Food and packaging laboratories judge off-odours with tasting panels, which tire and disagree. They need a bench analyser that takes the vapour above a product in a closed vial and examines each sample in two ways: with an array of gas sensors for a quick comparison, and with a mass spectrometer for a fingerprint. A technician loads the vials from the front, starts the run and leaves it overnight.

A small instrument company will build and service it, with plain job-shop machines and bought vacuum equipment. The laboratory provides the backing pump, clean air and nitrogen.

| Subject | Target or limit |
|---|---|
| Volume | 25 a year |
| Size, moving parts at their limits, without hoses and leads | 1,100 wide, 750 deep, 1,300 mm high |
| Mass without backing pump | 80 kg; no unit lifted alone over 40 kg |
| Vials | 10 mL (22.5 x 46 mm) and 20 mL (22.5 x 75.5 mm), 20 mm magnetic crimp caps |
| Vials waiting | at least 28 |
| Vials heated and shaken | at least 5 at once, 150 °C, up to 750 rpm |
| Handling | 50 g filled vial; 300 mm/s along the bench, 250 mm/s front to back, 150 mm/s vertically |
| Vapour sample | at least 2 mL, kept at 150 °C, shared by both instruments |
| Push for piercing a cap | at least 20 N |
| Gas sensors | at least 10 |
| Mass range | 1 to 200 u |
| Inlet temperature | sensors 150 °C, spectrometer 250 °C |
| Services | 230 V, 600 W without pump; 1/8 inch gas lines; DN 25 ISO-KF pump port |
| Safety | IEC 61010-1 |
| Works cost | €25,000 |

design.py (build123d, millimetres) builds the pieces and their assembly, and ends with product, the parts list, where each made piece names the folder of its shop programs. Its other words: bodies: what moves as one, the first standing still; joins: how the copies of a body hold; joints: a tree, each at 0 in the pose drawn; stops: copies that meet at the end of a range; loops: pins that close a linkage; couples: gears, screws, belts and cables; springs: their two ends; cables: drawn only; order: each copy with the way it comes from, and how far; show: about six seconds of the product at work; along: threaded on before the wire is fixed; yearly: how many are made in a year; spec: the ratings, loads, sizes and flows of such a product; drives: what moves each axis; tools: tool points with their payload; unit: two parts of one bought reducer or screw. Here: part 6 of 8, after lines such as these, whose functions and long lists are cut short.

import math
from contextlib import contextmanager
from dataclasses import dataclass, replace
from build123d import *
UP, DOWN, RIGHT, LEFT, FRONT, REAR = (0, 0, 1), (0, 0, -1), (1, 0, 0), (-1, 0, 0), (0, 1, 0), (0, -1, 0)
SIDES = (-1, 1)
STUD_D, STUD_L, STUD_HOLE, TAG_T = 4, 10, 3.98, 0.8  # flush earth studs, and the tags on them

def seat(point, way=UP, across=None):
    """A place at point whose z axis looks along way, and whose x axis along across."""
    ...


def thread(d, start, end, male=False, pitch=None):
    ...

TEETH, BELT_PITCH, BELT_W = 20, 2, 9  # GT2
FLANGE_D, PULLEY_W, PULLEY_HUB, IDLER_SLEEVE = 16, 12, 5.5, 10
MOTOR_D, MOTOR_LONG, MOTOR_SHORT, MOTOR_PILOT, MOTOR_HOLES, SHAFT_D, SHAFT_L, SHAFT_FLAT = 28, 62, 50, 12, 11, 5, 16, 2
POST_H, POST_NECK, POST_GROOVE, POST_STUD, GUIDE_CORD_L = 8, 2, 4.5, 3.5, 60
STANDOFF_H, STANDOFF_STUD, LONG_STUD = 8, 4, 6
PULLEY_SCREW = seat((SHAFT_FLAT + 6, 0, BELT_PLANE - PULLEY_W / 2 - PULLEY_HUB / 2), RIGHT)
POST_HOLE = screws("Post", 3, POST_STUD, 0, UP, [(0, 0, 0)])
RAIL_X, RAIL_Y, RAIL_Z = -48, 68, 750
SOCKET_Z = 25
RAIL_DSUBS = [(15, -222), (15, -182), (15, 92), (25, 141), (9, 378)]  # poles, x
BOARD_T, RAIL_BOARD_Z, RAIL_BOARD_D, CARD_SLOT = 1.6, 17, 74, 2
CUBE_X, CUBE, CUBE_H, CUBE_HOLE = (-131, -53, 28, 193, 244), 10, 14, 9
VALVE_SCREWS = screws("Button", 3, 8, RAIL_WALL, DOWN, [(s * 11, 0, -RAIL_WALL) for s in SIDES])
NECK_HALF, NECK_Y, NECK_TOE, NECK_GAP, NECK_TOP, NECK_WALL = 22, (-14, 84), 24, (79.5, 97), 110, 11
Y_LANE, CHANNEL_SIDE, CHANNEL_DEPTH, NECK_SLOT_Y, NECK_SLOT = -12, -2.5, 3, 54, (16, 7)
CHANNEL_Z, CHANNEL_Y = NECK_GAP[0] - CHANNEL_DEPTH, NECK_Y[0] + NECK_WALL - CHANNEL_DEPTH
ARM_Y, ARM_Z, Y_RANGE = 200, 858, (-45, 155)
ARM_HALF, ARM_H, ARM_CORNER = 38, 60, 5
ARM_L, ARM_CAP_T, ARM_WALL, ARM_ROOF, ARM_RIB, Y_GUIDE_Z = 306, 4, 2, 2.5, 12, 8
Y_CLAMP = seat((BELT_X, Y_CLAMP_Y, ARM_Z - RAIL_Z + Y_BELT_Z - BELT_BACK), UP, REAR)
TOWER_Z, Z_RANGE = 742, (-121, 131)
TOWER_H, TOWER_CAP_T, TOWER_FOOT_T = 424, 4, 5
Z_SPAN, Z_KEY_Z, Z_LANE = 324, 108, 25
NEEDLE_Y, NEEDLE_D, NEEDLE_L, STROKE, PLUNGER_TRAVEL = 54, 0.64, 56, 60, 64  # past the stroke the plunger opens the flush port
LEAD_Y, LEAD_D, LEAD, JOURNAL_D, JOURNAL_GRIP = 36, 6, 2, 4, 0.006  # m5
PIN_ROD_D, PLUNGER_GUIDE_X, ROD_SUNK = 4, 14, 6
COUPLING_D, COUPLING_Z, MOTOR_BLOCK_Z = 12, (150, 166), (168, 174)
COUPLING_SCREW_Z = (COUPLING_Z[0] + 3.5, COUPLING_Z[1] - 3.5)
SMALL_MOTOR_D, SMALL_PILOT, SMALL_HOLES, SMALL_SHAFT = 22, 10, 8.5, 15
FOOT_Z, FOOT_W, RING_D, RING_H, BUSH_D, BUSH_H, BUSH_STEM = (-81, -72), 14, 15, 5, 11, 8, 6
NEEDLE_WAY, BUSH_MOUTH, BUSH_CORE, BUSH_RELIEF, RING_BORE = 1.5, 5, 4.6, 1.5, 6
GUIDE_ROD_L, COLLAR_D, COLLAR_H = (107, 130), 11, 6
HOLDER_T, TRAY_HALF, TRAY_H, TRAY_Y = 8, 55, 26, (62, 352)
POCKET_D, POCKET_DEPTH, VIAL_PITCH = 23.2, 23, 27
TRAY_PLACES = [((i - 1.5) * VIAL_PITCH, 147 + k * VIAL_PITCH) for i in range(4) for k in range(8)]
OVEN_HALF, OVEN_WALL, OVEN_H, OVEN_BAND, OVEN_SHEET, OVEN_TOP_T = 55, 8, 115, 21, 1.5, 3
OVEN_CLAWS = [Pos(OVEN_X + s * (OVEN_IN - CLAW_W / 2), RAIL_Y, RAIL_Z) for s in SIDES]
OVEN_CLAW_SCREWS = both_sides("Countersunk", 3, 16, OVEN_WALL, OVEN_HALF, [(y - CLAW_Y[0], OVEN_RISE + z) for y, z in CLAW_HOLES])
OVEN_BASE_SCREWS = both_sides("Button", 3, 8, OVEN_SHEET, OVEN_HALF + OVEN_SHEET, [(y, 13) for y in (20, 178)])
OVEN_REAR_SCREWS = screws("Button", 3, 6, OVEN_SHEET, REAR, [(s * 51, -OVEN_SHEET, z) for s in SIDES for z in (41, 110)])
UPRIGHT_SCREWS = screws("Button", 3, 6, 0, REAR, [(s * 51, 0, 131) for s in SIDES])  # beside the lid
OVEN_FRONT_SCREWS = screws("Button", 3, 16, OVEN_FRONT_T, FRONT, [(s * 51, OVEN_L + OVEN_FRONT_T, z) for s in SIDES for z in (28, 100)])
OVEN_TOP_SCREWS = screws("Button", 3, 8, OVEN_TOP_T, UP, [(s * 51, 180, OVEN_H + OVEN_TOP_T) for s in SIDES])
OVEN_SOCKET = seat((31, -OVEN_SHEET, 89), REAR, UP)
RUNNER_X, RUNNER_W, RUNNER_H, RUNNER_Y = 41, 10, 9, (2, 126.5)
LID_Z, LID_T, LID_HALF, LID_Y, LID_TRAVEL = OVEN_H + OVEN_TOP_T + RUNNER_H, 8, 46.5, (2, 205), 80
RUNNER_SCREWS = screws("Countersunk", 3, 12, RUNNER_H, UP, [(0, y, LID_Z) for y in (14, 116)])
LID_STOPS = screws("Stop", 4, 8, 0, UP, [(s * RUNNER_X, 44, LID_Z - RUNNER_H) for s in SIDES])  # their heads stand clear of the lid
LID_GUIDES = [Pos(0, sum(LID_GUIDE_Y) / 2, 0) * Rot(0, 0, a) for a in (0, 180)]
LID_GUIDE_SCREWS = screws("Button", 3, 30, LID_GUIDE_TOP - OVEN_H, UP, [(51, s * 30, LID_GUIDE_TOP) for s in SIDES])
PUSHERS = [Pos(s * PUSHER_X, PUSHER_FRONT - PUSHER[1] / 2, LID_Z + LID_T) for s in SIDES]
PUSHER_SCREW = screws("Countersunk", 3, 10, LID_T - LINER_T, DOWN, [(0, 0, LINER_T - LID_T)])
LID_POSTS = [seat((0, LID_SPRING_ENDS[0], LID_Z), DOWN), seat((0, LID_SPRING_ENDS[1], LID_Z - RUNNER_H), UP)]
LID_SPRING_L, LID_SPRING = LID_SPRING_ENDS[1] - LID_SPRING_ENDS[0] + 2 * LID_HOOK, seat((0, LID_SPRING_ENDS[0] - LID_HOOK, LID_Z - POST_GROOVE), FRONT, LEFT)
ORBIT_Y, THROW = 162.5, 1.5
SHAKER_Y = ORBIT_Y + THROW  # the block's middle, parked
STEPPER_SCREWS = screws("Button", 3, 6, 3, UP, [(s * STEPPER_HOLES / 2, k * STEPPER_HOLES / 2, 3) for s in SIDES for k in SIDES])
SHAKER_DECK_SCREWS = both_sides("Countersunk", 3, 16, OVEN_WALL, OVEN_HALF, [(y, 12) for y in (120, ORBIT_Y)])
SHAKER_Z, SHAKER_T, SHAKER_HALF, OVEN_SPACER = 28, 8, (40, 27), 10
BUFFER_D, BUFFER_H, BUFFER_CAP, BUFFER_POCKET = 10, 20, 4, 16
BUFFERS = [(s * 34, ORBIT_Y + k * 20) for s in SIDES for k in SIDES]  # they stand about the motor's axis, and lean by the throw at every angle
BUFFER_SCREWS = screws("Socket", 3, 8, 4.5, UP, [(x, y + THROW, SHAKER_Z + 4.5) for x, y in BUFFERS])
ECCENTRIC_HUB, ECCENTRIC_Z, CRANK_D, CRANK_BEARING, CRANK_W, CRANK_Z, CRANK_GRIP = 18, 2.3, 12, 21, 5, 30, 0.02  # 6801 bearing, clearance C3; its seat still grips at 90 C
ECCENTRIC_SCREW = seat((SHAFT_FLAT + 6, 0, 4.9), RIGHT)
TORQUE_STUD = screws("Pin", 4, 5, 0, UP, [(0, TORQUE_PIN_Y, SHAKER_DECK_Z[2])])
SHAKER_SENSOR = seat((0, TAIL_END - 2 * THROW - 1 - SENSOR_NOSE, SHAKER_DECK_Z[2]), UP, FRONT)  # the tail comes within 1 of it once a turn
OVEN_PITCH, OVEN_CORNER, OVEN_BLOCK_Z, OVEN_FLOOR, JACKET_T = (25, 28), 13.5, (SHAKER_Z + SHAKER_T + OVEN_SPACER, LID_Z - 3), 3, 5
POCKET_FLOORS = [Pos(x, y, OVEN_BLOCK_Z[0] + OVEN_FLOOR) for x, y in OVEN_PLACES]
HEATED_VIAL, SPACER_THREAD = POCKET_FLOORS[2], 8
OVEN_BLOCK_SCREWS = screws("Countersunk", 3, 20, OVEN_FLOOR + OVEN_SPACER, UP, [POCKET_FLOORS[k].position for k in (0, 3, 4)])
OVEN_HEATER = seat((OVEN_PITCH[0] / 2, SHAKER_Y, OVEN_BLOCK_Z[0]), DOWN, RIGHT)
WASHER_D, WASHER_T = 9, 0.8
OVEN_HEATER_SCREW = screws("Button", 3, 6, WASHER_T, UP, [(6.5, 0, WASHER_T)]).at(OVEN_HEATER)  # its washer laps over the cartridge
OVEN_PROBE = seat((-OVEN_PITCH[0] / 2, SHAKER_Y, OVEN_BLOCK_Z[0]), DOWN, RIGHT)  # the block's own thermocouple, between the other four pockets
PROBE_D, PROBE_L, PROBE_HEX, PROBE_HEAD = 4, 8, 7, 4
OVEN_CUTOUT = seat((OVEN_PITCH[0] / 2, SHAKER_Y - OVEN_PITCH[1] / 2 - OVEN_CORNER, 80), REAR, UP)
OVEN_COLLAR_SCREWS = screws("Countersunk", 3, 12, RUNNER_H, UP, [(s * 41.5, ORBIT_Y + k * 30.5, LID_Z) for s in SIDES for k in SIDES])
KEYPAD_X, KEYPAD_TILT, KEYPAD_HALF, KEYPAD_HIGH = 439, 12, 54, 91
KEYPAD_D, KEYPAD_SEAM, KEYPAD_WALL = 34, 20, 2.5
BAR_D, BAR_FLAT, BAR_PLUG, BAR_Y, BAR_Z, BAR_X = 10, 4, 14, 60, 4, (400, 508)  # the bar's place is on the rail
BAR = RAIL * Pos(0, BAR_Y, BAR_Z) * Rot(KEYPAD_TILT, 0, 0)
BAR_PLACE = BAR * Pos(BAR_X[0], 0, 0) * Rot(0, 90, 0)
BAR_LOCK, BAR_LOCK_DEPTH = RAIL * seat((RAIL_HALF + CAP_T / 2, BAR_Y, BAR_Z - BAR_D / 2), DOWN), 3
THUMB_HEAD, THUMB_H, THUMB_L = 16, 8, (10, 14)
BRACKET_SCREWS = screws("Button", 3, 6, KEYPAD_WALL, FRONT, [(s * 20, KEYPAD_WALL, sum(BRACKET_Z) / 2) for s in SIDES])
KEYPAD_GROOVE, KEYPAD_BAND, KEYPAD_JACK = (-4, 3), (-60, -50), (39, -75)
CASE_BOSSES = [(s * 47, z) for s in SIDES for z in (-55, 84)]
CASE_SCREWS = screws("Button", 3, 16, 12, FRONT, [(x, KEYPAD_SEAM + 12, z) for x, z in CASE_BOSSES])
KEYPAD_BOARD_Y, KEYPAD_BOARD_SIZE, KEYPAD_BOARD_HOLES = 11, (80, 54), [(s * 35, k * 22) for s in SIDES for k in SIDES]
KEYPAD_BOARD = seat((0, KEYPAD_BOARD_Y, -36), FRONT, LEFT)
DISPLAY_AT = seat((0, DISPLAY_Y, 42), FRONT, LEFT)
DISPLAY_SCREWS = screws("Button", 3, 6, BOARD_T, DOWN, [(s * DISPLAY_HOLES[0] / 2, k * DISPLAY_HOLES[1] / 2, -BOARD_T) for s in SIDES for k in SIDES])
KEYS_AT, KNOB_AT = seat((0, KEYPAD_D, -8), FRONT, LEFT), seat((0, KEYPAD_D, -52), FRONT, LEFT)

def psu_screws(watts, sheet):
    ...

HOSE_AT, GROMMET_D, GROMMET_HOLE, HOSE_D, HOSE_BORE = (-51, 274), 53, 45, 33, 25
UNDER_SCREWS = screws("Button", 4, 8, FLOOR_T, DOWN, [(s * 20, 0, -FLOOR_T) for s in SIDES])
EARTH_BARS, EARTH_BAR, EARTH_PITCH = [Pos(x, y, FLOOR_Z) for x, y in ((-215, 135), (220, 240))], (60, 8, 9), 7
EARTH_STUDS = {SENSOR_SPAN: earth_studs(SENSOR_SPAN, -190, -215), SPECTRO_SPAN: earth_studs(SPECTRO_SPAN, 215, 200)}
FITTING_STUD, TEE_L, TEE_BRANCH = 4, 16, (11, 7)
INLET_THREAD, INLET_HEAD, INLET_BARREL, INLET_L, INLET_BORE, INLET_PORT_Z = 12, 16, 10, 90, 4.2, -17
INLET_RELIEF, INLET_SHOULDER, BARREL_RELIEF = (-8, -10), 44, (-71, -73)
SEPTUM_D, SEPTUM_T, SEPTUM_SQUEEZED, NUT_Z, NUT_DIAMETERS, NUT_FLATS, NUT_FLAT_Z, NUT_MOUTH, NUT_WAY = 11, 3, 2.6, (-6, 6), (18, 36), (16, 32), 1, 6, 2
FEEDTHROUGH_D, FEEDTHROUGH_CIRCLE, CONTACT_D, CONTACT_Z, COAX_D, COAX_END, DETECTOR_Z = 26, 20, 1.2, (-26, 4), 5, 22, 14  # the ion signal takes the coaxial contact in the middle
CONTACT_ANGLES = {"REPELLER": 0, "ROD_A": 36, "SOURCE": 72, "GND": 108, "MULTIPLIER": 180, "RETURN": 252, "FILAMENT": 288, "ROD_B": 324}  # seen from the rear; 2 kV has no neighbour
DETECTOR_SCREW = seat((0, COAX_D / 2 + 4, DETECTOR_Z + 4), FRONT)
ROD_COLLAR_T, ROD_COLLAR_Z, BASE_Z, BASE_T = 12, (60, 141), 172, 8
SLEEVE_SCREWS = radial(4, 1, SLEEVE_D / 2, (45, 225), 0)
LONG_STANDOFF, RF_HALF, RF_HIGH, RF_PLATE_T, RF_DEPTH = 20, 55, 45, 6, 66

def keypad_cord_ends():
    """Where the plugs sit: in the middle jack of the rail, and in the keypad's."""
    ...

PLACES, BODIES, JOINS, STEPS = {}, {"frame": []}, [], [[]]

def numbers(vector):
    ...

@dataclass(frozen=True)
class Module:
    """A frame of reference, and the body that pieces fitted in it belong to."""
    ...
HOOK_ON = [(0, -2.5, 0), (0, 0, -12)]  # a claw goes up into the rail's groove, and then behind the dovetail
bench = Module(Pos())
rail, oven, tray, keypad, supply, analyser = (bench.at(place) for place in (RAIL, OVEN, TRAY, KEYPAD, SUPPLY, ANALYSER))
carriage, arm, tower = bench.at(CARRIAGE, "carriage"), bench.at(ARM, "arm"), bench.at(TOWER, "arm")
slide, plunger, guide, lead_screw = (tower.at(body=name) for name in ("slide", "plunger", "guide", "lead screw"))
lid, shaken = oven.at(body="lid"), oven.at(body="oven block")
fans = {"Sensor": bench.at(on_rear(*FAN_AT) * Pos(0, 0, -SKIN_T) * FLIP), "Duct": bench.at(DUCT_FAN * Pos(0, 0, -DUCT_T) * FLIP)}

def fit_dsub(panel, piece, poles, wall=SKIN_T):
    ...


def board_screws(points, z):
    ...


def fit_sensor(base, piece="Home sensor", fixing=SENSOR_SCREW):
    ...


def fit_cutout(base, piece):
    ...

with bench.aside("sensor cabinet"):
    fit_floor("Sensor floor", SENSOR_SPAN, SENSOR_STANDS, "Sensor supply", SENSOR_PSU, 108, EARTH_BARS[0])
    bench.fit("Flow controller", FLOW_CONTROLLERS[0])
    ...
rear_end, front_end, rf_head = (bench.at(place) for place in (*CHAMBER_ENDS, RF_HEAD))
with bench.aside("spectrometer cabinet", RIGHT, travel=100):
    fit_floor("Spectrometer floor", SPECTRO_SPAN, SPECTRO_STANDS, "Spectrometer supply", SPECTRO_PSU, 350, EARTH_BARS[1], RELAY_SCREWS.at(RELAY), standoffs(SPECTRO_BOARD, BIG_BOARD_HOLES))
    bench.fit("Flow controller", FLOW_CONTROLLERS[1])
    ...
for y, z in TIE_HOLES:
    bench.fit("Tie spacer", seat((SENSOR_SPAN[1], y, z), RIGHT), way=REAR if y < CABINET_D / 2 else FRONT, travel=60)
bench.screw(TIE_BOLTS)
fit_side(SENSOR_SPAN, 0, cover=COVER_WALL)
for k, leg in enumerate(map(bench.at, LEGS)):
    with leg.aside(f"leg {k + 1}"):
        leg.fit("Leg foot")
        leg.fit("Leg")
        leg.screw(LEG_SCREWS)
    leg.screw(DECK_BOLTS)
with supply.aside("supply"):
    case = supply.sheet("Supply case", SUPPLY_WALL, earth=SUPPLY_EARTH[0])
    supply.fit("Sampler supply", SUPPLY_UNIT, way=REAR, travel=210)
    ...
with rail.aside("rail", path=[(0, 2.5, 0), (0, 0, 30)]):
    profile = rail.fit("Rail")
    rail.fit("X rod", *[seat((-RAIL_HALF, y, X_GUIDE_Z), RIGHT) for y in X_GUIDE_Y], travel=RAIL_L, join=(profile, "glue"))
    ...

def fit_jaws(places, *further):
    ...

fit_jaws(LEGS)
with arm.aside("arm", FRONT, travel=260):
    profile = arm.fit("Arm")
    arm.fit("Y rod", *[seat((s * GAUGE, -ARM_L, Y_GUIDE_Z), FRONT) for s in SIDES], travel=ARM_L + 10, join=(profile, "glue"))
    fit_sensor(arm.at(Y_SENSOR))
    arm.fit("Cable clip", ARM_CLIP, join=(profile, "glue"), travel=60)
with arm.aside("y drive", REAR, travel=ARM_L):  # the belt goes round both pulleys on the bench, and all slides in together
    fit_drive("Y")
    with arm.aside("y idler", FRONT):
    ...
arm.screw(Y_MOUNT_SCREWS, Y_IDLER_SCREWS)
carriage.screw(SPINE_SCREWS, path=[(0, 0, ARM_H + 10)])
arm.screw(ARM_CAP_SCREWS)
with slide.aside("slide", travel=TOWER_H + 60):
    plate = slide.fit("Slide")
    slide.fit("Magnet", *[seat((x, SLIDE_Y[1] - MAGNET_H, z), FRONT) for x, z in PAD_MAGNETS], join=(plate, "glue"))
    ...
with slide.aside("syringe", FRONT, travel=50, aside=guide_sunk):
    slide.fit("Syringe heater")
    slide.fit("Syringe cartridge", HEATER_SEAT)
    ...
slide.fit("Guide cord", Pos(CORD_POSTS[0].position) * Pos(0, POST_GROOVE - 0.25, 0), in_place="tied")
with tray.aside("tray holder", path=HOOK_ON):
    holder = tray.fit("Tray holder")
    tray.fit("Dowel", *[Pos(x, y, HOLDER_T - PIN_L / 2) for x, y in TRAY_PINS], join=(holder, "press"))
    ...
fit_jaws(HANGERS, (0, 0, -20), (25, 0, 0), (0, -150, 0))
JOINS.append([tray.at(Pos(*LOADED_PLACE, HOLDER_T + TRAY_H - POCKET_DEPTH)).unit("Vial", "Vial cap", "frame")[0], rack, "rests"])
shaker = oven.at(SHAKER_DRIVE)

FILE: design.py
with oven.aside("oven", path=HOOK_ON):
    oven.fit("Shaker deck")
    shaker.unit("Shaker motor", "Shaker motor shaft", "shaker", DOWN)
    shaker.screw(STEPPER_SCREWS)
    shaker.at(body="shaker").fit("Eccentric")
    shaker.at(body="shaker").fit("Set screw", ECCENTRIC_SCREW, travel=10)
    fit_sensor(oven.at(SHAKER_SENSOR))
    oven.fit("Torque pin", *TORQUE_STUD.seats)
    buffers = [oven.at(Pos(x, y, SHAKER_Z - BUFFER_H)).unit("Rubber mount", "Mount cap", shaken.body)[0] for x, y in BUFFERS]
    with shaken.aside("shaker plate"):  # the bearing is pressed into the plate by its outer ring, and then slips onto the eccentric
        plate = shaken.fit("Shaker plate")
        outer, inner = shaken.at(Pos(0, SHAKER_Y, CRANK_Z)).unit("Crank bearing outer", "Crank bearing inner", "shaker", DOWN)
    JOINS.extend([[outer, plate, "press"], [inner, "Eccentric-1", "glue"]])
    shaken.screw(BUFFER_SCREWS)
    shaken.fit("Oven spacer", *[Pos(s.position.X, s.position.Y, OVEN_BLOCK_Z[0] - OVEN_SPACER) for s in OVEN_BLOCK_SCREWS.seats])
    shaken.fit("Oven jacket")
    with shaken.aside("oven block", travel=90):
        oven_block = shaken.fit("Oven block")
        shaken.fit("Oven cartridge", OVEN_HEATER)
        shaken.fit("Large washer", OVEN_HEATER_SCREW.seats[0] * Pos(0, 0, -WASHER_T))
        shaken.screw(OVEN_HEATER_SCREW)
        shaken.fit("Oven thermocouple", OVEN_PROBE, travel=12)
    shaken.screw(OVEN_BLOCK_SCREWS, path=[(0, 0, 100)])
    fit_cutout(shaken.at(OVEN_CUTOUT), "Oven cutout")
    oven.fit("Left oven side", way=LEFT)
    oven.fit("Right oven side", way=RIGHT)
    oven.screw(SHAKER_DECK_SCREWS)
    oven.fit("Oven base", way=DOWN)
    with oven.aside("oven top", travel=70):
        runners = [Pos(s * RUNNER_X, 0, 0) for s in SIDES]
        oven.fit("Oven top")
        oven.fit("Lid runner", *runners)
        oven.fit("Oven collar")
        oven.screw(RUNNER_SCREWS.at(*runners), OVEN_COLLAR_SCREWS, POST_HOLE.at(LID_POSTS[1]))
        oven.fit("Lid spring", LID_SPRING, way=UP)
        with lid.aside("lid"):
            plate = lid.fit("Oven lid")
            lid.fit("Lid pusher", *PUSHERS)
            lid.screw(PUSHER_SCREW.at(*PUSHERS), POST_HOLE.at(LID_POSTS[0]))
            lid.fit("Lid liner", way=DOWN, join=(plate, "glue"))
        oven.fit("Shoulder screw", *LID_STOPS.seats, travel=30)
    oven.fit("Lid guide", *LID_GUIDES)
    oven.screw(LID_GUIDE_SCREWS.at(*LID_GUIDES))
    bench.fit("Claw", *OVEN_CLAWS)
    oven.screw(OVEN_CLAW_SCREWS)
    with oven.aside("oven back", REAR):
        oven.fit("Oven back")
        oven_socket = fit_dsub(oven.at(OVEN_SOCKET), "Station socket", 15, OVEN_SHEET)
    oven.fit("Oven front", way=FRONT)
    oven.screw(OVEN_BASE_SCREWS, OVEN_TOP_SCREWS, OVEN_REAR_SCREWS, UPRIGHT_SCREWS, OVEN_FRONT_SCREWS)
fit_jaws(OVEN_CLAWS)
lid_open = {copy: oven.way((0, -LID_TRAVEL, 0)) for copy in BODIES["lid"]}
JOINS.append([shaken.at(HEATED_VIAL).unit("Tall vial", "Tall vial cap", shaken.body, travel=90, aside=lid_open)[0], oven_block, "rests"])
shaken.fit("Vial spacer", *[p for p in POCKET_FLOORS if p is not HEATED_VIAL], join=(oven_block, "rests"), travel=90, aside=lid_open)
tray.fit("Vial spacer", Pos(*TRAY_PLACES[-1], HOLDER_T + TRAY_H - POCKET_DEPTH), join=(rack, "rests"))  # the sixth, whose pocket holds the tall vial

# ---- keypad and leads
bench.fit("Keypad bar", BAR_PLACE)
bench.fit("Bar screw", BAR_LOCK * Pos(0, 0, THUMB_L[0] - BAR_LOCK_DEPTH), travel=12)
with keypad.aside("keypad", FRONT):
    back = keypad.fit("Keypad back")
    keypad.fit("Insert", *[seat((x, KEYPAD_SEAM, z), FRONT) for x, z in CASE_BOSSES], *[KEYPAD_BOARD * Pos(x, y, 0) for x, y in KEYPAD_BOARD_HOLES], join=(back, "press"))  # knurled, and set in hot
    keypad.fit("Keypad bracket", way=REAR)
    keypad.screw(BRACKET_SCREWS)
    keypad_jack = keypad.fit("Modular jack", seat((KEYPAD_JACK[0], 0, KEYPAD_JACK[1]), REAR, RIGHT), join=(back, "glue"))
    keypad.fit("Keypad board", KEYPAD_BOARD)
    keypad.screw(board_screws(KEYPAD_BOARD_HOLES, 0).at(KEYPAD_BOARD))
    JOINS.append([keypad.at(KNOB_AT).unit("Encoder", "Encoder shaft", "knob")[0], "Keypad board-1", "solder"])
    with keypad.aside("keypad front", FRONT):
        front = keypad.fit("Keypad front")
        keypad.fit("Insert", *[DISPLAY_AT * s * Pos(0, 0, -BOARD_T) for s in DISPLAY_SCREWS.seats], join=(front, "press"))
        keypad.fit("Display", DISPLAY_AT, way=REAR)
        keypad.screw(DISPLAY_SCREWS.at(DISPLAY_AT))
        keypad.fit("Key foil", KEYS_AT, join=(front, "glue"))
    keypad.screw(CASE_SCREWS)
    keypad.at(KNOB_AT, "knob").fit("Knob", join=("Encoder shaft-1", "press"))
bench.at(BAR).fit("Keypad screw", seat((KEYPAD_X - RAIL_X, -BAR_D / 2, 0), REAR), travel=16)
for jack, end in zip(("Modular jack-2", keypad_jack), keypad_cord_ends()):
    JOINS.append([bench.enter("Cord plug", end), jack, "press"])
bench.put(["Cord plug-1", "Cord plug-2", bench.enter("Coiled cord")], in_place="threaded")
rail.fit("Oven plug", seat((RAIL_DSUBS[0][1], 0, SOCKET_Z), REAR, RIGHT), join=("Station socket-1", "press"))
oven.fit("Oven plug", OVEN_SOCKET, join=(oven_socket, "press"))
rail.fit("Signal plug", seat((RAIL_DSUBS[2][1], 0, SOCKET_Z), REAR, RIGHT), join=("Station socket-3", "press"))


# ================================================================ product
CREAM, BLUE, DECK_GREY, DUCT_GREY, IVORY = "#efe6cf paint", "#6f9cbc paint", "#8595a0 paint", "#46423f paint", "#ece4d2 plastic"
MOTOR_THREADS = [thread(3, (0, s * MOTOR_HOLES, 0), (0, s * MOTOR_HOLES, -5)) for s in SIDES]
PORT_THREAD = thread(8, (0, 0, 0), (0, 0, -14), True, 1)
VACUUM_GRADE = {"finish": "stainless steel", "material": "stainless steel 316"}  # A4, degreased: what stands in the analyser is not magnetic and gives off no oil
NUT_THREAD = thread(INLET_THREAD, (0, 0, NUT_Z[0]), (0, 0, -1), pitch=1)
UNDER_THREADS = [thread(4, (s.position.X, 0, 0), (s.position.X, 0, 8)) for s in UNDER_SCREWS.seats]


def psu_threads(watts):
    return [thread(3, s.position, (s.position.X, s.position.Y, 4)) for s in psu_screws(watts, 0).seats]


def made(name, material, finish, **more):
    return name, {"folder": name.lower().replace(" ", "_"), "material": material, "finish": finish, **more}


def bought(name, sold_as, finish=None, grams=None, threads=None, material=None, **more):
    entry = {"bought": sold_as, "finish": finish, "grams": grams, "threads": threads, "material": material, **more}
    return name, {key: value for key, value in entry.items() if value}


X_MOTOR_UNIT = "DC servo gear motor 28 mm, 36 V 20 W, planetary 5:1, 100-line encoder"
Y_MOTOR_UNIT = "DC servo gear motor 28 mm, 36 V 10 W, planetary 5:1, 100-line encoder"
Z_MOTOR_UNIT = "DC servo gear motor 28 mm, 36 V 12 W, planetary 10:1, 100-line encoder"
SHAKER_MOTOR_UNIT = "stepper motor NEMA 17, 42 x 20, 1.8 degrees, 1 A a phase, holds 0.16 N m, shaft 5 x 13"
PLUNGER_MOTOR_UNIT = "DC servo gear motor 22 mm, 36 V 11 W, planetary 4.4:1, 64-line encoder"
IDLER_UNIT = "idler pulley GT2, 20 teeth, 9 mm belt, on two ball bearings"
LEAD_SCREW_UNIT = "lead screw Tr6 x 2, ends ground to 4 m5, with polymer flange nut"
RUBBER_MOUNT_UNIT = "silicone rubber shear mount 10 x 20, 40 Shore A, with M3 stud and bonded M3 cap, to 180 C"
SYRINGE_UNIT = "gas-tight headspace syringe 2.5 mL, 60 mm scale, barbed flush port in the barrel, side-hole needle 0.64 x 56"
VIAL_UNIT = "headspace vial 10 mL, 22.5 x 46, with magnetic crimp cap and septum"
TALL_VIAL_UNIT = "headspace vial 20 mL, 22.5 x 75.5, with magnetic crimp cap and septum"
CORD_PLUG_UNIT = "coiled keypad cord, 6 cores, with two modular plugs"
ENCODER_UNIT = "rotary encoder with push switch, 20 detents, M7 bush, knurled shaft"
SENSOR_FAN_UNIT = "fan 80 mm with brushless motor, 24 V 2.4 W"
DUCT_FAN_UNIT = "fan 120 mm with brushless motor, 24 V 5 W"
HOSE_UNIT = "vacuum hose 25 x 33, clear and soft, with steel spiral, 2.45 m"

PIECES = dict([
    made("Rail", "aluminium 6063-T6", CREAM),
    made("Rail hood", "aluminium 5052-H32", CREAM, inside="aluminium"),
    made("Left rail cap", "aluminium 6061-T6", CREAM),
    made("Right rail cap", "aluminium 6061-T6", CREAM),
    made("Socket panel", "aluminium 5052-H32", CREAM),
    made("Motor board", "FR4", "green plastic"),
    made("Processor board", "FR4", "green plastic"),
    made("Leg", "aluminium 6061-T6", CREAM),
    made("Leg foot", "aluminium 6061-T6", CREAM),
    made("Claw", "aluminium 6061-T6", CREAM),
    made("Claw jaw", "aluminium 6061-T6", "aluminium"),
    made("Motor mount", "steel DC01", "zinc steel"),
    made("Idler post", "aluminium 6061-T6", "aluminium"),
    made("Idler block", "aluminium 6061-T6", "aluminium"),
    made("Carriage", "aluminium 6061-T6", "aluminium"),
    made("Neck", "aluminium 6061-T6", "polished aluminium"),
    made("Belt post", "aluminium 6061-T6", "aluminium"),
    made("Cable clamp", "stainless steel 304", "stainless steel"),
    made("Arm", "aluminium 6063-T6", CREAM),
    made("Arm cap", "aluminium 5052-H32", CREAM),
    made("Tower", "aluminium 6063-T6", CREAM),
    made("Tower cap", "aluminium 5052-H32", CREAM),
    made("Tower foot", "aluminium 5052-H32", "black paint"),
    made("Tower cover", "aluminium 5052-H32", CREAM),
    made("Tower window", "acrylic", "clear"),
    made("Tower bridge", "aluminium 6061-T6", "aluminium"),
    made("Balance spring", "spring steel", "blackened steel"),
    made("Slide", "aluminium 6061-T6", "black anodised aluminium"),
    made("Bearing block", "aluminium 6061-T6", "black anodised aluminium"),
    made("Plunger motor block", "aluminium 6061-T6", "black anodised aluminium"),
    made("Plunger carriage", "acetal (POM)", "white plastic"),
    made("Plunger plate", "stainless spring steel 301", "stainless steel"),
    made("Syringe heater", "aluminium 6061-T6", "aluminium"),
    made("Barrel keeper", "aluminium 6061-T6", "aluminium"),
    made("Heater pad", "phenolic laminate", "brown plastic"),
    made("Guide block", "aluminium 6061-T6", "grey anodised aluminium"),
    made("Guide foot", "aluminium 6061-T6", "black anodised aluminium", threads=[thread(BUSH_STEM, (0, NEEDLE_Y, FOOT_Z[1]), (0, NEEDLE_Y, FOOT_Z[0]))]),
    made("Guide flag", "stainless steel 303", "stainless steel"),
    made("Needle bush", "brass C360", "brass", threads=[thread(BUSH_STEM, (0, 0, -BUSH_RELIEF), (0, 0, FOOT_Z[0] - FOOT_Z[1]), True)]),
    made("Tray hanger", "aluminium 6061-T6", CREAM),
    made("Tray holder", "aluminium 5052-H32", CREAM),
    made("Tray", "acetal (POM)", "white plastic"),
    made("Left oven side", "aluminium 5052-H32", CREAM),
    made("Right oven side", "aluminium 5052-H32", CREAM),
    made("Oven base", "aluminium 5052-H32", CREAM),
    made("Oven back", "aluminium 5052-H32", CREAM),
    made("Oven front", "phenolic laminate", "#5a2018 plastic"),
    made("Oven top", "aluminium 5052-H32", CREAM),
    made("Lid runner", "acetal (POM)", "black plastic"),
    made("Oven lid", "aluminium 5052-H32", CREAM),
    made("Lid pusher", "aluminium 6061-T6", "grey anodised aluminium"),
    made("Shaker deck", "aluminium 6061-T6", "aluminium"),
    made("Eccentric", "brass C360", "brass"),
    made("Shaker plate", "aluminium 6061-T6", "black anodised aluminium"),
    made("Oven block", "aluminium 6061-T6", "aluminium"),
    made("Keypad bar", "aluminium 7075-T6", CREAM),
    made("Keypad bracket", "aluminium 5052-H32", "grey anodised aluminium"),
    made("Keypad back", "PA12", CREAM),
    made("Keypad front", "PA12", CREAM),
    made("Keypad board", "FR4", "green plastic"),
    made("Arm board", "FR4", "green plastic"),
    made("Head board", "FR4", "green plastic"),
    made("Supply case", "aluminium 6063-T6", CREAM),
    made("Supply back", "aluminium 5052-H32", CREAM),
    made("Supply front", "aluminium 5052-H32", CREAM),
    made("Sensor floor", "steel DC01", BLUE),
    made("Spectrometer floor", "steel DC01", BLUE),
    made("Sensor deck", "steel DC01", DECK_GREY),
    made("Spectrometer deck", "steel DC01", DECK_GREY),
    made("Sensor rear", "steel DC01", BLUE),
    made("Spectrometer rear", "steel DC01", BLUE),
    made("Sensor front", "steel DC01", BLUE),
    made("Spectrometer front", "steel DC01", BLUE),
    made("Cabinet side", "steel DC01", BLUE),
    made("Side cover", "ABS", IVORY),
    made("Sensor cover", "ABS", IVORY),
    made("Spectrometer cover", "ABS", IVORY),
    made("Duct hood", "steel DC01", DUCT_GREY),
    made("Left duct cheek", "steel DC01", DUCT_GREY),
    made("Right duct cheek", "steel DC01", DUCT_GREY),
    made("Stand", "galvanised steel DX51D", "zinc steel"),
    made("Chamber gusset", "galvanised steel DX51D", "zinc steel"),
    made("Sensor shelf", "galvanised steel DX51D", "zinc steel"),
    made("Sensor chamber", "stainless steel 304", "stainless steel"),
    made("Sensor board", "FR4", "green plastic"),
    made("Array board", "FR4", "green plastic"),
    made("Spectrometer board", "FR4", "green plastic"),
    made("Analyser board", "FR4", "green plastic"),
    made("Inlet body", "stainless steel 303", "stainless steel", threads=[thread(INLET_THREAD, (0, 0, 0), (0, 0, INLET_RELIEF[0]), True, 1), thread(INLET_BARREL, (0, 0, -INLET_L), (0, 0, BARREL_RELIEF[1]), True, 1)]),
    made("Septum nut", "stainless steel 303", "stainless steel", threads=[NUT_THREAD]),
    made("Cooled septum nut", "aluminium 6061-T6", "black anodised aluminium", threads=[NUT_THREAD]),
    made("Inlet block", "aluminium 6061-T6", "aluminium"),
    made("Chamber tube", "stainless steel 304", "stainless steel"),
    made("Chamber end", "stainless steel 304", "stainless steel"),
    made("Pump flange", "stainless steel 304", "stainless steel"),
    made("Analyser flange", "stainless steel 304", "stainless steel"),
    made("Analyser sleeve", "stainless steel 304", "stainless steel"),
    made("Filter rod", "stainless steel 316", "polished steel"),
    made("Source base", "stainless steel 303", "stainless steel"),
    made("Ion lens", "stainless steel 304", "stainless steel"),
    made("Ion source", "stainless steel 303", "stainless steel"),
    made("Head plate", "aluminium 5052-H32", "aluminium"),
    made("Head shield", "aluminium 5052-H32", "aluminium"),
    made("RF board", "FR4", "green plastic"),
    made("Repeller", "stainless steel 304", "stainless steel"),
    made("Oven collar", "PTFE", "white plastic"),
    made("Lid guide", "acetal (POM)", "white plastic"),
    made("Lid spring", "stainless steel 304", "stainless steel"),
    made("Vial spacer", "aluminium 6061-T6", "aluminium"),
    bought("Set screw", "ISO4026 M3x6"),
    bought("Jack screw", "D-sub jack screw M3 x 6", "nickel", 0.7, [thread(3, (0, 0, 0), (0, 0, -6), True)]),
    bought("Standoff", "hexagon standoff M3 x 8, male-female", "brass", 1.6, [thread(3, (0, 0, 0), (0, 0, -STANDOFF_STUD), True), thread(3, (0, 0, STANDOFF_H), (0, 0, STANDOFF_H - 6.8))]),
    bought("Long standoff", "hexagon standoff M3 x 20, male-female", "brass", 4.2, [thread(3, (0, 0, 0), (0, 0, -LONG_STUD), True), thread(3, (0, 0, LONG_STANDOFF), (0, 0, LONG_STANDOFF - 6.8))]),
    bought("Board cube", "board mounting block, M3 in two faces", "zinc steel", 6, [thread(3, (0, -CUBE / 2, CUBE_HOLE), (0, CUBE / 2, CUBE_HOLE)), thread(3, (0, 0, 0), (0, 0, 6))]),
    bought("Clinch nut M3", "CLINCH M3"),
    bought("Clinch nut M4", "CLINCH M4"),
    bought("Clinch nut M5", "CLINCH M5"),
    bought("Nut M3", "ISO4032 M3"),
    bought("Nut M4", "ISO4032 M4"),
    bought("Nut M8", "ISO4035 M8x1"),
    bought("Nut M10", "ISO4035 M10x1"),
    bought("Nut M12", "ISO4035 M12x1"),
    bought("Large washer", "large washer ISO7093 M3, 9 x 0.8", "stainless steel", 0.3),
    bought("Small washer", "ISO7089 M2", **VACUUM_GRADE),
    bought("Disc spring", "disc spring DIN 2093 B 20, 20 x 10.2 x 0.8, 1.35 high, stainless 1.4568, to 300 C", "stainless steel", 1.5),
    bought("Tie spacer", "round spacer 5.3 x 20 x 4", "aluminium", 3),
    bought("Cable clip", "self-adhesive flat cable clip, 16 wide, with a hinged bar", "white plastic", 0.5),
    bought("Clamp pad", "self-adhesive silicone foam pad 10 x 14, 6 thick, with a groove", "black rubber", 0.3, material="foam"),
    bought("Lead clip", "self-adhesive clip for a 2.5 mm lead, 8 x 8", "white plastic", 0.2),
    bought("Insert", "INSERT M3x4"),
    bought("Dowel", "ISO2338 3x8"),
    bought("Magnet", "samarium-cobalt disc magnet 12 x 3, to 300 C", "nickel", 2.8),
    bought("Bumper", "FOOT 6x3"),
    bought("Cabinet foot", "rubber foot 30 x 15 with M4 stud", "black rubber", 14, [thread(4, (0, 0, 0), (0, 0, 6), True)], material="rubber"),
    bought("Shoulder screw", "shoulder screw 5 x 20, M4, 12.9", "blackened steel", 6, [thread(4, (0, 0, 0), (0, 0, -8), True)]),
    bought("Torque pin", "locating pin 5 x 10 with M4 stud", "stainless steel", 2.5, [thread(4, (0, 0, 0), (0, 0, -5), True)]),
    bought("Bar screw", "plastic-headed thumb screw M4 x 10", "black plastic", 3, [thread(4, (0, 0, 0), (0, 0, -THUMB_L[0]), True)]),
    bought("Keypad screw", "plastic-headed thumb screw M4 x 14", "black plastic", 4, [thread(4, (0, 0, 0), (0, 0, -THUMB_L[1]), True)]),
    bought("Guide screw", "knurled thumb screw DIN 653 M3 x 6", "stainless steel", 2.5, [thread(3, (0, 0, 0), (0, 0, -6), True)]),
    bought("Spring post", "spring post M3 x 8", "stainless steel", 0.6, [thread(3, (0, 0, 0), (0, 0, -POST_STUD), True)]),
    bought("Guide cord", "elastic cord 2.5 mm with two eyes, 48 free, 12 N at twice that", "black rubber", 0.4, material="rubber", flexible=True),
    bought("X rod", "hardened ground shaft 6 h6 x 798", "polished steel", 177),
    bought("Y rod", "hardened ground shaft 6 h6 x 306", "polished steel", 68),
    bought("Z rod", "hardened ground shaft 6 h6 x 424", "polished steel", 94),
    bought("Plunger rod", "hardened ground shaft 4 h6 x 95", "polished steel", 9.4),
    bought("Short guide rod", "hardened ground shaft 4 h6 x 107", "polished steel", 10.5),
    bought("Long guide rod", "hardened ground shaft 4 h6 x 130", "polished steel", 13),
    bought("Shaft collar", "shaft collar 4 x 11 x 6, two M3 holes", "stainless steel", 3.5, [thread(3, (x * PIN_ROD_D / 2, y * PIN_ROD_D / 2, COLLAR_H / 2), (x * COLLAR_D / 2, y * COLLAR_D / 2, COLLAR_H / 2)) for x, y in ((1, 0), (0, 1))]),
    bought("Roller", "grooved track roller 17 x 7 for a 6 mm rod, on two ball bearings and an eccentric bush that sets it by 0.5, with a 12 mm hexagon round the screw's head", "polished steel", 11),
    bought("Fixed roller", "grooved track roller 17 x 7 for a 6 mm rod, on two ball bearings and a concentric bush", "polished steel", 10),
    bought("X motor", X_MOTOR_UNIT, "black steel", 190, MOTOR_THREADS),
    bought("Y motor", Y_MOTOR_UNIT, "black steel", 150, MOTOR_THREADS),
    bought("Z motor", Z_MOTOR_UNIT, "black steel", 155, MOTOR_THREADS),
    bought("Shaker motor", SHAKER_MOTOR_UNIT, "black steel", 140, [thread(3, (s.position.X, s.position.Y, 0), (s.position.X, s.position.Y, -4.5)) for s in STEPPER_SCREWS.seats]),
    bought("X motor shaft", X_MOTOR_UNIT, "polished steel", 3),
    bought("Y motor shaft", Y_MOTOR_UNIT, "polished steel", 3),
    bought("Z motor shaft", Z_MOTOR_UNIT, "polished steel", 3),
    bought("Shaker motor shaft", SHAKER_MOTOR_UNIT, "polished steel", 3),

    bought("Plunger motor", PLUNGER_MOTOR_UNIT, "black steel", 90, [thread(3, (0, s * SMALL_HOLES, 0), (0, s * SMALL_HOLES, -5)) for s in SIDES]),
    bought("Plunger motor shaft", PLUNGER_MOTOR_UNIT, "polished steel", 2),
    bought("Pulley", "timing pulley GT2, 20 teeth, 9 mm belt, bore 5", "aluminium", 7, [thread(3, (SHAFT_D / 2, 0, PULLEY_SCREW.position.Z), (FLANGE_D / 2, 0, PULLEY_SCREW.position.Z))]),
    bought("Idler", IDLER_UNIT, "aluminium", 5),
    bought("Idler sleeve", IDLER_UNIT, "polished steel", 2),
    bought("X belt", "timing belt GT2, 9 wide, 1568 long, polyurethane with steel cords", "black rubber", 22, material="rubber", flexible=True),
    bought("Y belt", "timing belt GT2, 9 wide, 568 long, polyurethane with steel cords", "black rubber", 8, material="rubber", flexible=True),
    bought("Z belt", "timing belt GT2, 9 wide, 688 long, polyurethane with steel cords", "black rubber", 10, material="rubber", flexible=True),
    bought("Belt clamp", "toothed belt clamp plate GT2, 9 mm", "aluminium", 3.5),
    bought("Home sensor", "inductive proximity switch 8 x 8 x 16 for all metals, 2.5 mm at its end, 24 V NPN", "black plastic", 4),
    bought("Guide sensor", "inductive proximity switch 8 x 8 x 16 for all metals, 2.5 mm at its end, 24 V NPN", "black plastic", 4),
    bought("Sensor spacer", "round spacer 3.2 x 8 x 3", "aluminium", 0.3),
    bought("Lead screw", LEAD_SCREW_UNIT, "stainless steel", 19),
    bought("Lead nut", LEAD_SCREW_UNIT, "#d8c878 plastic", 2),
    bought("Coupling", "beam coupling 12 x 16, bores 4, two set screws", "aluminium", 4, [thread(3, (JOURNAL_D / 2, 0, z), (COUPLING_D / 2, 0, z)) for z in COUPLING_SCREW_Z]),
    bought("Short set screw", "ISO4026 M3x4", **VACUUM_GRADE),
    bought("Screw bearing inner", "BEARING 684"),
    bought("Screw bearing outer", "BEARING 684"),
    bought("Crank bearing inner", "BEARING 6801"),  # to be ordered with clearance C3
    bought("Crank bearing outer", "BEARING 6801"),
    bought("Rubber mount", RUBBER_MOUNT_UNIT, "black rubber", 2, [thread(3, (0, 0, 0), (0, 0, -5), True)], material="silicone"),
    bought("Mount cap", RUBBER_MOUNT_UNIT, "zinc steel", 2, [thread(3, (0, THROW, BUFFER_H), (0, THROW, BUFFER_H - BUFFER_CAP))]),
    bought("Oven jacket", "insulating jacket of needled glass felt, 5 thick with a floor of 10, to 550 C", "#e8e4d8 felt", 22, material="felt"),
    bought("Syringe jacket", "insulating sleeve of needled glass felt in black glass cloth, 4 thick with a back of 8, to 550 C", "#303030 felt", 6, material="felt"),
    bought("Inlet jacket", "insulating cup of needled glass felt in glass cloth, 12 thick, to 550 C", "#e8e4d8 felt", 28, material="felt"),
    bought("Inlet jacket lid", "insulating pad of needled glass felt in glass cloth, 12 thick, to 550 C", "#e8e4d8 felt", 7, material="felt"),
    bought("Lid liner", "insulating pad of needled glass felt, 5 thick, self-adhesive, to 550 C", "#e8e4d8 felt", 3, material="felt"),
    bought("Flush valve", "miniature solenoid valve, two-way, normally shut, 24 V 2 W, inlet with 1/16 inch compression fitting, outlet with barb for 1/16 inch soft tube, FKM seals", "stainless steel", 35, [thread(3, (s.position.X, 0, 0), (s.position.X, 0, 6)) for s in VALVE_SCREWS.seats]),
    bought("Syringe", SYRINGE_UNIT, "clear", 14, material="glass"),
    bought("Plunger", SYRINGE_UNIT, "stainless steel", 7),
    bought("Vial magnet", "ring magnet 15 x 6 x 5, samarium-cobalt, to 300 C, coated", "#a02030 paint", 6),
    bought("Vial", VIAL_UNIT, "clear", 13, material="glass", prop=True),
    bought("Vial cap", VIAL_UNIT, "brass", 2, prop=True),
    bought("Tall vial", TALL_VIAL_UNIT, "clear", 17, material="glass", prop=True),
    bought("Tall vial cap", TALL_VIAL_UNIT, "brass", 2, prop=True),
    bought("Chamber heater", "self-adhesive silicone heater mat 80 x 20, 24 V 10 W, with thermistor and thermal fuse", "#b04838 rubber", 5, material="silicone"),
    bought("Syringe cartridge", "cartridge heater 6 x 20, 36 V 25 W, with thermocouple and thermal fuse", "stainless steel", 4),
    bought("Oven cartridge", "cartridge heater 6 x 20, 36 V 50 W", "stainless steel", 4),
    bought("Oven thermocouple", "screw-in thermocouple type K, M4 x 8, with glass-braided lead, to 400 C", "stainless steel", 2, [thread(PROBE_D, (0, 0, 0), (0, 0, -PROBE_L), True)]),
    bought("Inlet cartridge", "cartridge heater 6 x 20, 24 V 40 W, with thermocouple", "stainless steel", 4),
    bought("Oven cutout", "thermal cut-out with ceramic body and flange, opens at 220 C", "white ceramic", 7),
    bought("Inlet cutout", "thermal cut-out with ceramic body and flange, opens at 280 C", "white ceramic", 7),
    bought("Socket 9", "D-sub socket, 9 poles, solder cups", "brass", 6),
    bought("Serial socket", "D-sub socket, 9 poles, solder cups", "black plastic", 6),
    bought("Socket 15", "D-sub socket, 15 poles, solder cups", "brass", 8),
    bought("Station socket", "D-sub socket, 15 poles, solder cups", "black plastic", 8),
    bought("Socket 25", "D-sub socket, 25 poles, solder cups", "black plastic", 11),
    bought("Oven plug", "D-sub plug, 15 poles, in a moulded hood", "#dcc08c plastic", 18),
    bought("Signal plug", "D-sub plug, 15 poles, in a metal hood", "nickel", 30),
    bought("Modular jack", "modular jack RJ45, shielded", "nickel", 4),
    bought("Power socket", "DIN power socket, 4 poles, 7.5 A, for a board", "black plastic", 6),
    bought("Fuse holder", "fuse holder for a board, with fuse 5 x 20 T 4 A", "black plastic", 5),
    bought("Rail lamp", "LED 3 mm in an angled holder, green", "#204020 plastic", 0.5),
    bought("Supply lamp", "panel lamp 4 mm, LED 36 V", "#204020 plastic", 0.5),
    bought("Supply socket", "round panel socket M12, 4 poles, 7.5 A", "black plastic", 8, [thread(12, (0, 0, 0), (0, 0, -12), True, 1)]),
    bought("Red lamp", "red LED 24 V in a bezel, M8 x 1", "#c01818 plastic", 5, [PORT_THREAD]),
    bought("Green lamp", "green LED 24 V in a bezel, M8 x 1", "#107060 plastic", 5, [PORT_THREAD]),
    bought("Gas union", "bulkhead union 1/8 inch, M8 x 1", "stainless steel", 14, [PORT_THREAD]),
    bought("Reducing union", "bulkhead reducing union, 1/8 inch outside and 1/16 inch inside, M8 x 1", "stainless steel", 14, [PORT_THREAD]),
    bought("Air union", "bulkhead union 1/8 inch, M8 x 1, PTFE", "white plastic", 4, [PORT_THREAD]),
    bought("Vent union", "bulkhead reducing union, 1/8 inch outside and 1/16 inch inside, M8 x 1, acetal", "black plastic", 3, [PORT_THREAD]),
    bought("Tube fitting", "compression fitting 1/16 inch, M5, with seal", "stainless steel", 3, [thread(5, (0, 0, 0), (0, 0, -FITTING_STUD), True)]),
    bought("Tube tee", "compression run tee 1/16 inch, M5, with seal", "stainless steel", 6, [thread(5, (0, 0, 0), (0, 0, -FITTING_STUD), True)]),
    bought("Mains inlet", "IEC appliance inlet C14, 10 A, screwed", "black plastic", 12),
    bought("Mains module", "IEC appliance inlet C14 with two-pole switch and fuse T 2 A, screwed", "black plastic", 35),
    bought("Pump outlet", "IEC appliance outlet type F, 10 A, screwed", "black plastic", 14),
    bought("Supply switch", "lit rocker switch with thermal breaker, 2 poles, 250 V 2 A, snap-in", "#308050 plastic", 12),
    bought("Main breaker", "rocker switch with thermal breaker, 2 poles, 250 V 10 A, snap-in", "black plastic", 12),
    bought("Ribbon lead", "50-way ribbon lead in a black sleeve with panel plug, rolled up", "black plastic", 220),
    bought("Cord plug", CORD_PLUG_UNIT, "#e0d4b0 plastic", 2),
    bought("Coiled cord", CORD_PLUG_UNIT, "#e6dcb8 plastic", 70, material="PVC", flexible=True),
    bought("Display", "dot-matrix display on its board, 128 x 64, 5 V", "#506858 plastic", 75),
    bought("Key foil", "membrane keypad, 8 keys, self-adhesive", "#606468 plastic", 5),
    bought("Encoder", ENCODER_UNIT, "zinc steel", 6),
    bought("Encoder shaft", ENCODER_UNIT, "aluminium", 2),
    bought("Knob", "control knob 32 x 12, push-on, for a knurled 6 mm shaft", "#606468 plastic", 9),
    bought("Sensor fan", SENSOR_FAN_UNIT, "black plastic", 55),
    bought("Sensor fan rotor", SENSOR_FAN_UNIT, "black plastic", 25),
    bought("Duct fan", DUCT_FAN_UNIT, "black plastic", 110),
    bought("Duct fan rotor", DUCT_FAN_UNIT, "black plastic", 50),
    bought("Filter guard", "fan filter guard 80 mm", "black plastic", 22),
    bought("Wire guard", "wire finger guard 120 mm", "chrome", 45),
    bought("Guard post", "round spacer 4.3 x 7 x 8, nickel-plated brass", "nickel", 1.6),
    bought("Hose grommet", "rubber grommet 35 x 45", "black rubber", 12, material="rubber"),
    bought("Tower grommet", "push-in rubber grommet for a 16 mm hole, 16 x 12, 3 mm panel", "black rubber", 1, material="rubber"),
    bought("Lead bush", "silicone cable bush 3.5 x 5 x 16", "black rubber", 0.2, material="rubber"),
    bought("Tower edging", "rubber grommet strip for a 3 mm wall, 56 long", "black rubber", 1, material="rubber"),
    bought("Web edging", "rubber grommet strip for a 4 mm wall, 98 long", "black rubber", 2, material="rubber"),
    bought("Shelf edging", "rubber grommet strip for a 2 mm wall, 290 long", "black rubber", 5, material="rubber"),
    bought("Window edging", "rubber grommet strip for a 1.5 mm wall, 470 long", "black rubber", 7, material="rubber"),
    bought("Hose", HOSE_UNIT, "clear", 1100, material="TPU", tube=HOSE_D),
    bought("Hose spiral", HOSE_UNIT, "#8a8468 paint", 300, material="spring steel", flexible=True),
    bought("Hose coupling", "hose nipple DN 25 ISO-KF", "stainless steel", 95),
    bought("Hose clip", "worm drive hose clip 25-40", "stainless steel", 18),
    bought("Sensor supply", "enclosed power supply 24 V 108 W, 4.5 A, 129 x 97 x 30", "aluminium", 340, psu_threads(108)),
    bought("Sampler supply", "enclosed power supply 36 V 150 W, 4.3 A, 159 x 97 x 30", "aluminium", 480, psu_threads(150)),
    bought("Spectrometer supply", "enclosed power supply 24 V 350 W, 14.6 A, 215 x 115 x 30", "aluminium", 760, psu_threads(350)),
    bought("Pump relay", "solid state relay 240 V 10 A, 3-32 V input", "black plastic", 90),
    bought("Earth stud", "STUD M4x10"),
    bought("Earth tag", "ring terminal M4 for 2.5 mm2", "#c8c020 plastic", 1),
    bought("Earth nut", "serrated flange nut M4, class 8, zinc plated", "zinc steel", 1.2, [thread(STUD_D, (0, 0, 0), (0, 0, 4.5))]),
    bought("Earth bar", "brass earth bar, 8 screw terminals", "brass", 32, UNDER_THREADS),
    bought("Flow controller", "mass flow controller 0 to 500 mL/min, 24 V 4 W, compression fittings: inlet 1/8 inch, outlet 1/16 inch", "stainless steel", 650, UNDER_THREADS),
    bought("Air filter", "charcoal and molecular sieve trap 50 x 200, on a base with 1/8 inch ports", "aluminium", 600, UNDER_THREADS),
    bought("Gas sensor", "metal oxide gas sensor in a TO-5 can, cap 8.2, with socket, heater 5 V 0.6 W", "nickel", 2),
    bought("Sensor seal", "ORING 8x1.5", material="rubber FKM"),
    bought("Chamber spacer", "ceramic spacer 3.2 x 7 x 10", "white ceramic", 1),
    bought("Oven spacer", "ceramic spacer 3.2 x 7 x 10", "white ceramic", 1),
    bought("Heater spacer", "ceramic spacer 3.2 x 7 x 8", "white ceramic", 0.8),
    bought("Short inlet spacer", "ceramic spacer 3.2 x 7 x 16", "white ceramic", 1.6),
    bought("Inlet spacer", "ceramic spacer 3.2 x 7 x 30", "white ceramic", 3),
    bought("Lens spacer", "alumina spacer 3.3 x 5.5 x 2", "white ceramic", 0.1),
    bought("Repeller spacer", "alumina spacer 3.3 x 5.5 x 16", "white ceramic", 0.9),
    bought("Source tube", "alumina tube 2.1 x 3.2 x 24.5, ground", "white ceramic", 0.4),
    bought("Rod collar", "ground alumina quadrupole collar 30 x 12 for four 6.35 rods, seats within 0.003, with two brazed M2 inserts", "white ceramic", 20,
           [thread(2, (s * Pos(0, 0, -SLEEVE_SCREWS.grip)).position, (s * Pos(0, 0, -SLEEVE_SCREWS.length - 0.6)).position) for s in SLEEVE_SCREWS.at(Pos(0, 0, ROD_COLLAR_T / 2)).seats]),
    bought("Septum", "silicone septum 11 x 3, pre-pierced, 350 C", "#b04838 rubber", 0.3, material="silicone"),
    bought("Turbopump", "turbomolecular pump 70 L/s, DN 63 ISO-F, with 24 V 110 W drive and vent valve", "aluminium", 3800),
    bought("Pump seal", "ORING 76x3", material="rubber FKM"),
    bought("Flange gasket", "flat gasket for DN 40 CF, FKM, 47.5 x 39 x 2.5", "black rubber", 2.6, material="rubber FKM"),
    bought("Vacuum gauge", "cold cathode and Pirani gauge, DN 40 CF, 24 V 2 W", "stainless steel", 950),
    bought("Feedthrough", "weldable ceramic feedthrough, 8 pins for 3 kV round a guarded coaxial contact", "stainless steel", 45, material="stainless steel 304"),
    bought("Feedthrough socket", "PTFE socket for the feedthrough, 8 spring contacts and a coaxial one, three of them on 3 kV leads", "white plastic", 30),
    bought("Detector", "plug-in channel electron multiplier with Faraday cup, 2 kV", "stainless steel", 25, [thread(3, (0, COAX_D / 2, DETECTOR_SCREW.position.Z), (0, 7, DETECTOR_SCREW.position.Z))]),
    bought("Filament", "tungsten filament on a ceramic carrier, 3 V 2 A", "white ceramic", 1),
    bought("Button screw M3x5", "ISO7380 M3x5"),
    bought("Button screw M3x6", "ISO7380 M3x6"),
    bought("Button screw M3x8", "ISO7380 M3x8"),
    bought("Button screw M3x10", "ISO7380 M3x10"),
    bought("Button screw M3x12", "ISO7380 M3x12"),
    bought("Button screw M3x14", "ISO7380 M3x14"),
    bought("Button screw M3x16", "ISO7380 M3x16"),
    bought("Button screw M3x18", "ISO7380 M3x18"),
    bought("Button screw M3x20", "ISO7380 M3x20"),
    bought("Button screw M3x30", "ISO7380 M3x30"),
    bought("Button screw M4x8", "ISO7380 M4x8"),
    bought("Button screw M4x35", "ISO7380 M4x35"),
    bought("Button screw M4x40", "ISO7380 M4x40"),
    bought("Button screw M5x10", "ISO7380 M5x10"),
    bought("Button screw M5x16", "ISO7380 M5x16"),
    bought("Countersunk screw M3x8", "ISO10642 M3x8"),
    bought("Countersunk screw M3x10", "ISO10642 M3x10"),
    bought("Countersunk screw M3x12", "ISO10642 M3x12"),
    bought("Countersunk screw M3x16", "ISO10642 M3x16"),
    bought("Countersunk screw M3x20", "ISO10642 M3x20"),
    bought("Countersunk screw M4x12", "ISO10642 M4x12"),
    bought("Countersunk screw M4x16", "ISO10642 M4x16"),
    bought("Countersunk screw M5x20", "ISO10642 M5x20"),
    bought("Socket screw M2x4", "ISO4762 M2x4", **VACUUM_GRADE),
    bought("Socket screw M2x6", "ISO4762 M2x6", **VACUUM_GRADE),
    bought("Socket screw M2x30", "ISO4762 M2x30", **VACUUM_GRADE),
    bought("Socket screw M3x8", "ISO4762 M3x8"),
    bought("Socket screw M3x12", "ISO4762 M3x12"),
    bought("Socket screw M3x16", "ISO4762 M3x16"),
    bought("Socket screw M3x18", "ISO4762 M3x18"),
    bought("Socket screw M3x20", "ISO4762 M3x20"),
    bought("Socket screw M3x25", "ISO4762 M3x25"),
    bought("Socket screw M3x40", "ISO4762 M3x40"),
    bought("Socket screw M4x8", "ISO4762 M4x8"),
    bought("Socket screw M5x10", "ISO4762 M5x10"),
    bought("Socket screw M5x55", "ISO4762 M5x55"),
    bought("Socket screw M6x20", "ISO4762 M6x20"),
    bought("Socket screw M8x25", "ISO4762 M8x25"),
])


def hinge(name, on, axis, at=(0, 0, 0), way=UP, **more):
    return {"name": name, "type": "hinge", "on": on, "moves": name, "at": axis.point(at), "axis": axis.way(way), **more}


def travel(name, on, moves, at, axis, span, **more):
    return {"name": name, "type": "slide", "on": on, "moves": moves, "at": at, "axis": list(axis), "range": list(span), **more}


def spring(copy, start, end):
    return {"copy": copy, "from": [start[0].body, start[0].point(start[1])], "to": [end[0].body, end[0].point(end[1])]}


def hook(post):
    return (post * Pos(0, 0, POST_GROOVE)).position


HEAD_UP = {"z": Z_RANGE[1]}
MM_PER_DEGREE = TEETH * BELT_PITCH / 360

BLACK, GREY, BROWN, BLUE_CORE, EARTH, BEIGE = (f"{colour} rubber" for colour in ("black", "grey", "brown", "blue", "green and yellow", "#e0cfa0"))
MAINS, PTFE, BLACK_TUBE, STEEL, BAND = (BROWN, BLUE_CORE), "white plastic", "black rubber", "stainless steel", "blackened steel"
HEATER_FEED, HEATER_RETURN = "red silicone", "black silicone"


def cable(d, finish, *way):
    """Points in the frame of the module that stands before them."""
    stations = []
    for item in way:
        if isinstance(item, Module):
            module = item
        else:
            stations.append((module.body, Vector(module.point(item))))
    points = [p for _, p in stations]
    steps = [b - a for a, b in zip(points, points[1:])]
    return {"d": d, "finish": finish, "through": [[body, numbers(p), numbers((a + b).normalized())] for (body, p), a, b in zip(stations, [steps[0], *steps], [*steps, steps[-1]])]}


def pair(d, colours, apart, module, *points):
    """Two cores side by side."""
    return [cable(d, colour, module, *[Vector(p) + Vector(apart) * s / 2 for p in points]) for colour, s in zip(colours, SIDES)]


def to_array_board(x, *start):
    """Up through the slot in the shelf."""
    return bench, *start, (x, 238, 370), (x, 238, 408), (x, 250, 424), (x, 264, 418), (x, 266, 409.6)


def to_spectrometer_board(x, *start):
    return bench, *start, (x, 305, 70), (x, 320, 42), (x, 320, 26.6)


def to_earth_bar(k, terminal):
    x = EARTH_PITCH * (terminal - 3.5)
    return bench.at(EARTH_BARS[k]), (x, 0, 30), (x, 0, EARTH_BAR[2])


def from_tag(stud):
    return stud, (17, 0, 2), (26, 0, 4), (33, 0, 14)


def panel_earths(span, k, **panels):
    """A lead from each panel's stud to the earth bar; a panel is given by its terminal there, and the way."""
    return [cable(2.5, EARTH, *from_tag(bench.at(EARTH_STUDS[span][name])), bench, *way, *to_earth_bar(k, terminal)) for name, (terminal, *way) in panels.items()]


def to_rail_board(x, end):
    """From a socket in the panel."""
    return rail, (x, 8, SOCKET_Z), (x, 15, SOCKET_Z), (end + math.copysign(10, x - end), 30 + abs(x - end) / 5, 30), (end, 30 + abs(x - end) / 5, 25), (end, 30 + abs(x - end) / 5, RAIL_BOARD_Z)


def polar(radius, angle, z):
    return radius * math.cos(math.radians(angle)), radius * math.sin(math.radians(angle)), z


def from_contact(net, *way):
    """A wire in ceramic beads, from a pin in the vacuum."""
    angle = 180 - CONTACT_ANGLES[net]
    return cable(0.8, "copper", analyser, *[polar(FEEDTHROUGH_CIRCLE / 2, angle, z) for z in (CONTACT_Z[1], CONTACT_Z[1] + 3)], *way)


def along_sleeve(x, side, *end):
    """Out through the sleeve's first hole, and along its outside to the source."""
    return (x, side * 11, 24), (x, side * 14, 29), (x, side * 17, 33), (x, side * 17.4, 42), (x, side * 17.4, 178), *[(x, side * y, z) for y, z in end]


def x_loop(y, bend, low, high, end):
    """Along the trough, and up onto the carriage as far as end; the bend travels half as far as the carriage."""
    way, r = math.copysign(1, bend), (high - low) / 2
    arc = [(bend - way * r * (1 - math.sin(math.radians(a))), y, low + r * (1 - math.cos(math.radians(a)))) for a in range(0, 181, 45)]
    return (bend - way * (r + 8), y, low), *arc, carriage, (end + 20 * way, y, high), (end + 12 * way, y, high), (end, y, high)


def round_neck(beside):
    """From the clip in the neck's channel round the hood, through the two clips under the neck's top."""
    x, low, high, back = Y_LANE + beside, CHANNEL_Z + 1.7, NECK_GAP[1] - 1.7, CHANNEL_Y + 1
    return (x, 14, low), (x, 4, low), (x, -0.5, low - 0.3), (x, back + 1.3, low + 1.1), (x, back, low + 4.5), (x, back, high - 4.5), (x, back + 1.3, high - 1.1), (x, -0.5, high + 0.3), (x, 4, high), (x, 14, high), (x, 35, high), (x, 45, high)


def y_loop(beside):
    """From the clip on the belt post back along the arm, and up under its roof."""
    x, low, high = Y_LANE + beside, Y_CLAMP.position.Z + 1.7, ARM_H - ARM_ROOF - 1.7
    under = low - ARM_Z + RAIL_Z
    return (x, 52, low - 1.4), (x, 47, low), (x, 37, low), (x, 10, low), arm, (x, -179, under), (x, -192, (under + high) / 2), (x, -179, high - 0.4), (x, -175, high), (x, -150, high), (x, -140, high), (x, -80, high - 0.5)


def z_loop(beside):
    """From the clip under the tower's cap down behind the cover, and up to the clip on the head board."""
    x, high = Z_LANE + beside, TOWER_H - 1.7
    return (x, 61, high), (x, 71, high), (x, 74.6, high - 1.8), (x, 76, 415), (x, 76, 406), (x, 76, 103), (x, 67, 94), slide, (x, 58.3, 103), (x, 58.3, 166), (x, 58.3, 176)
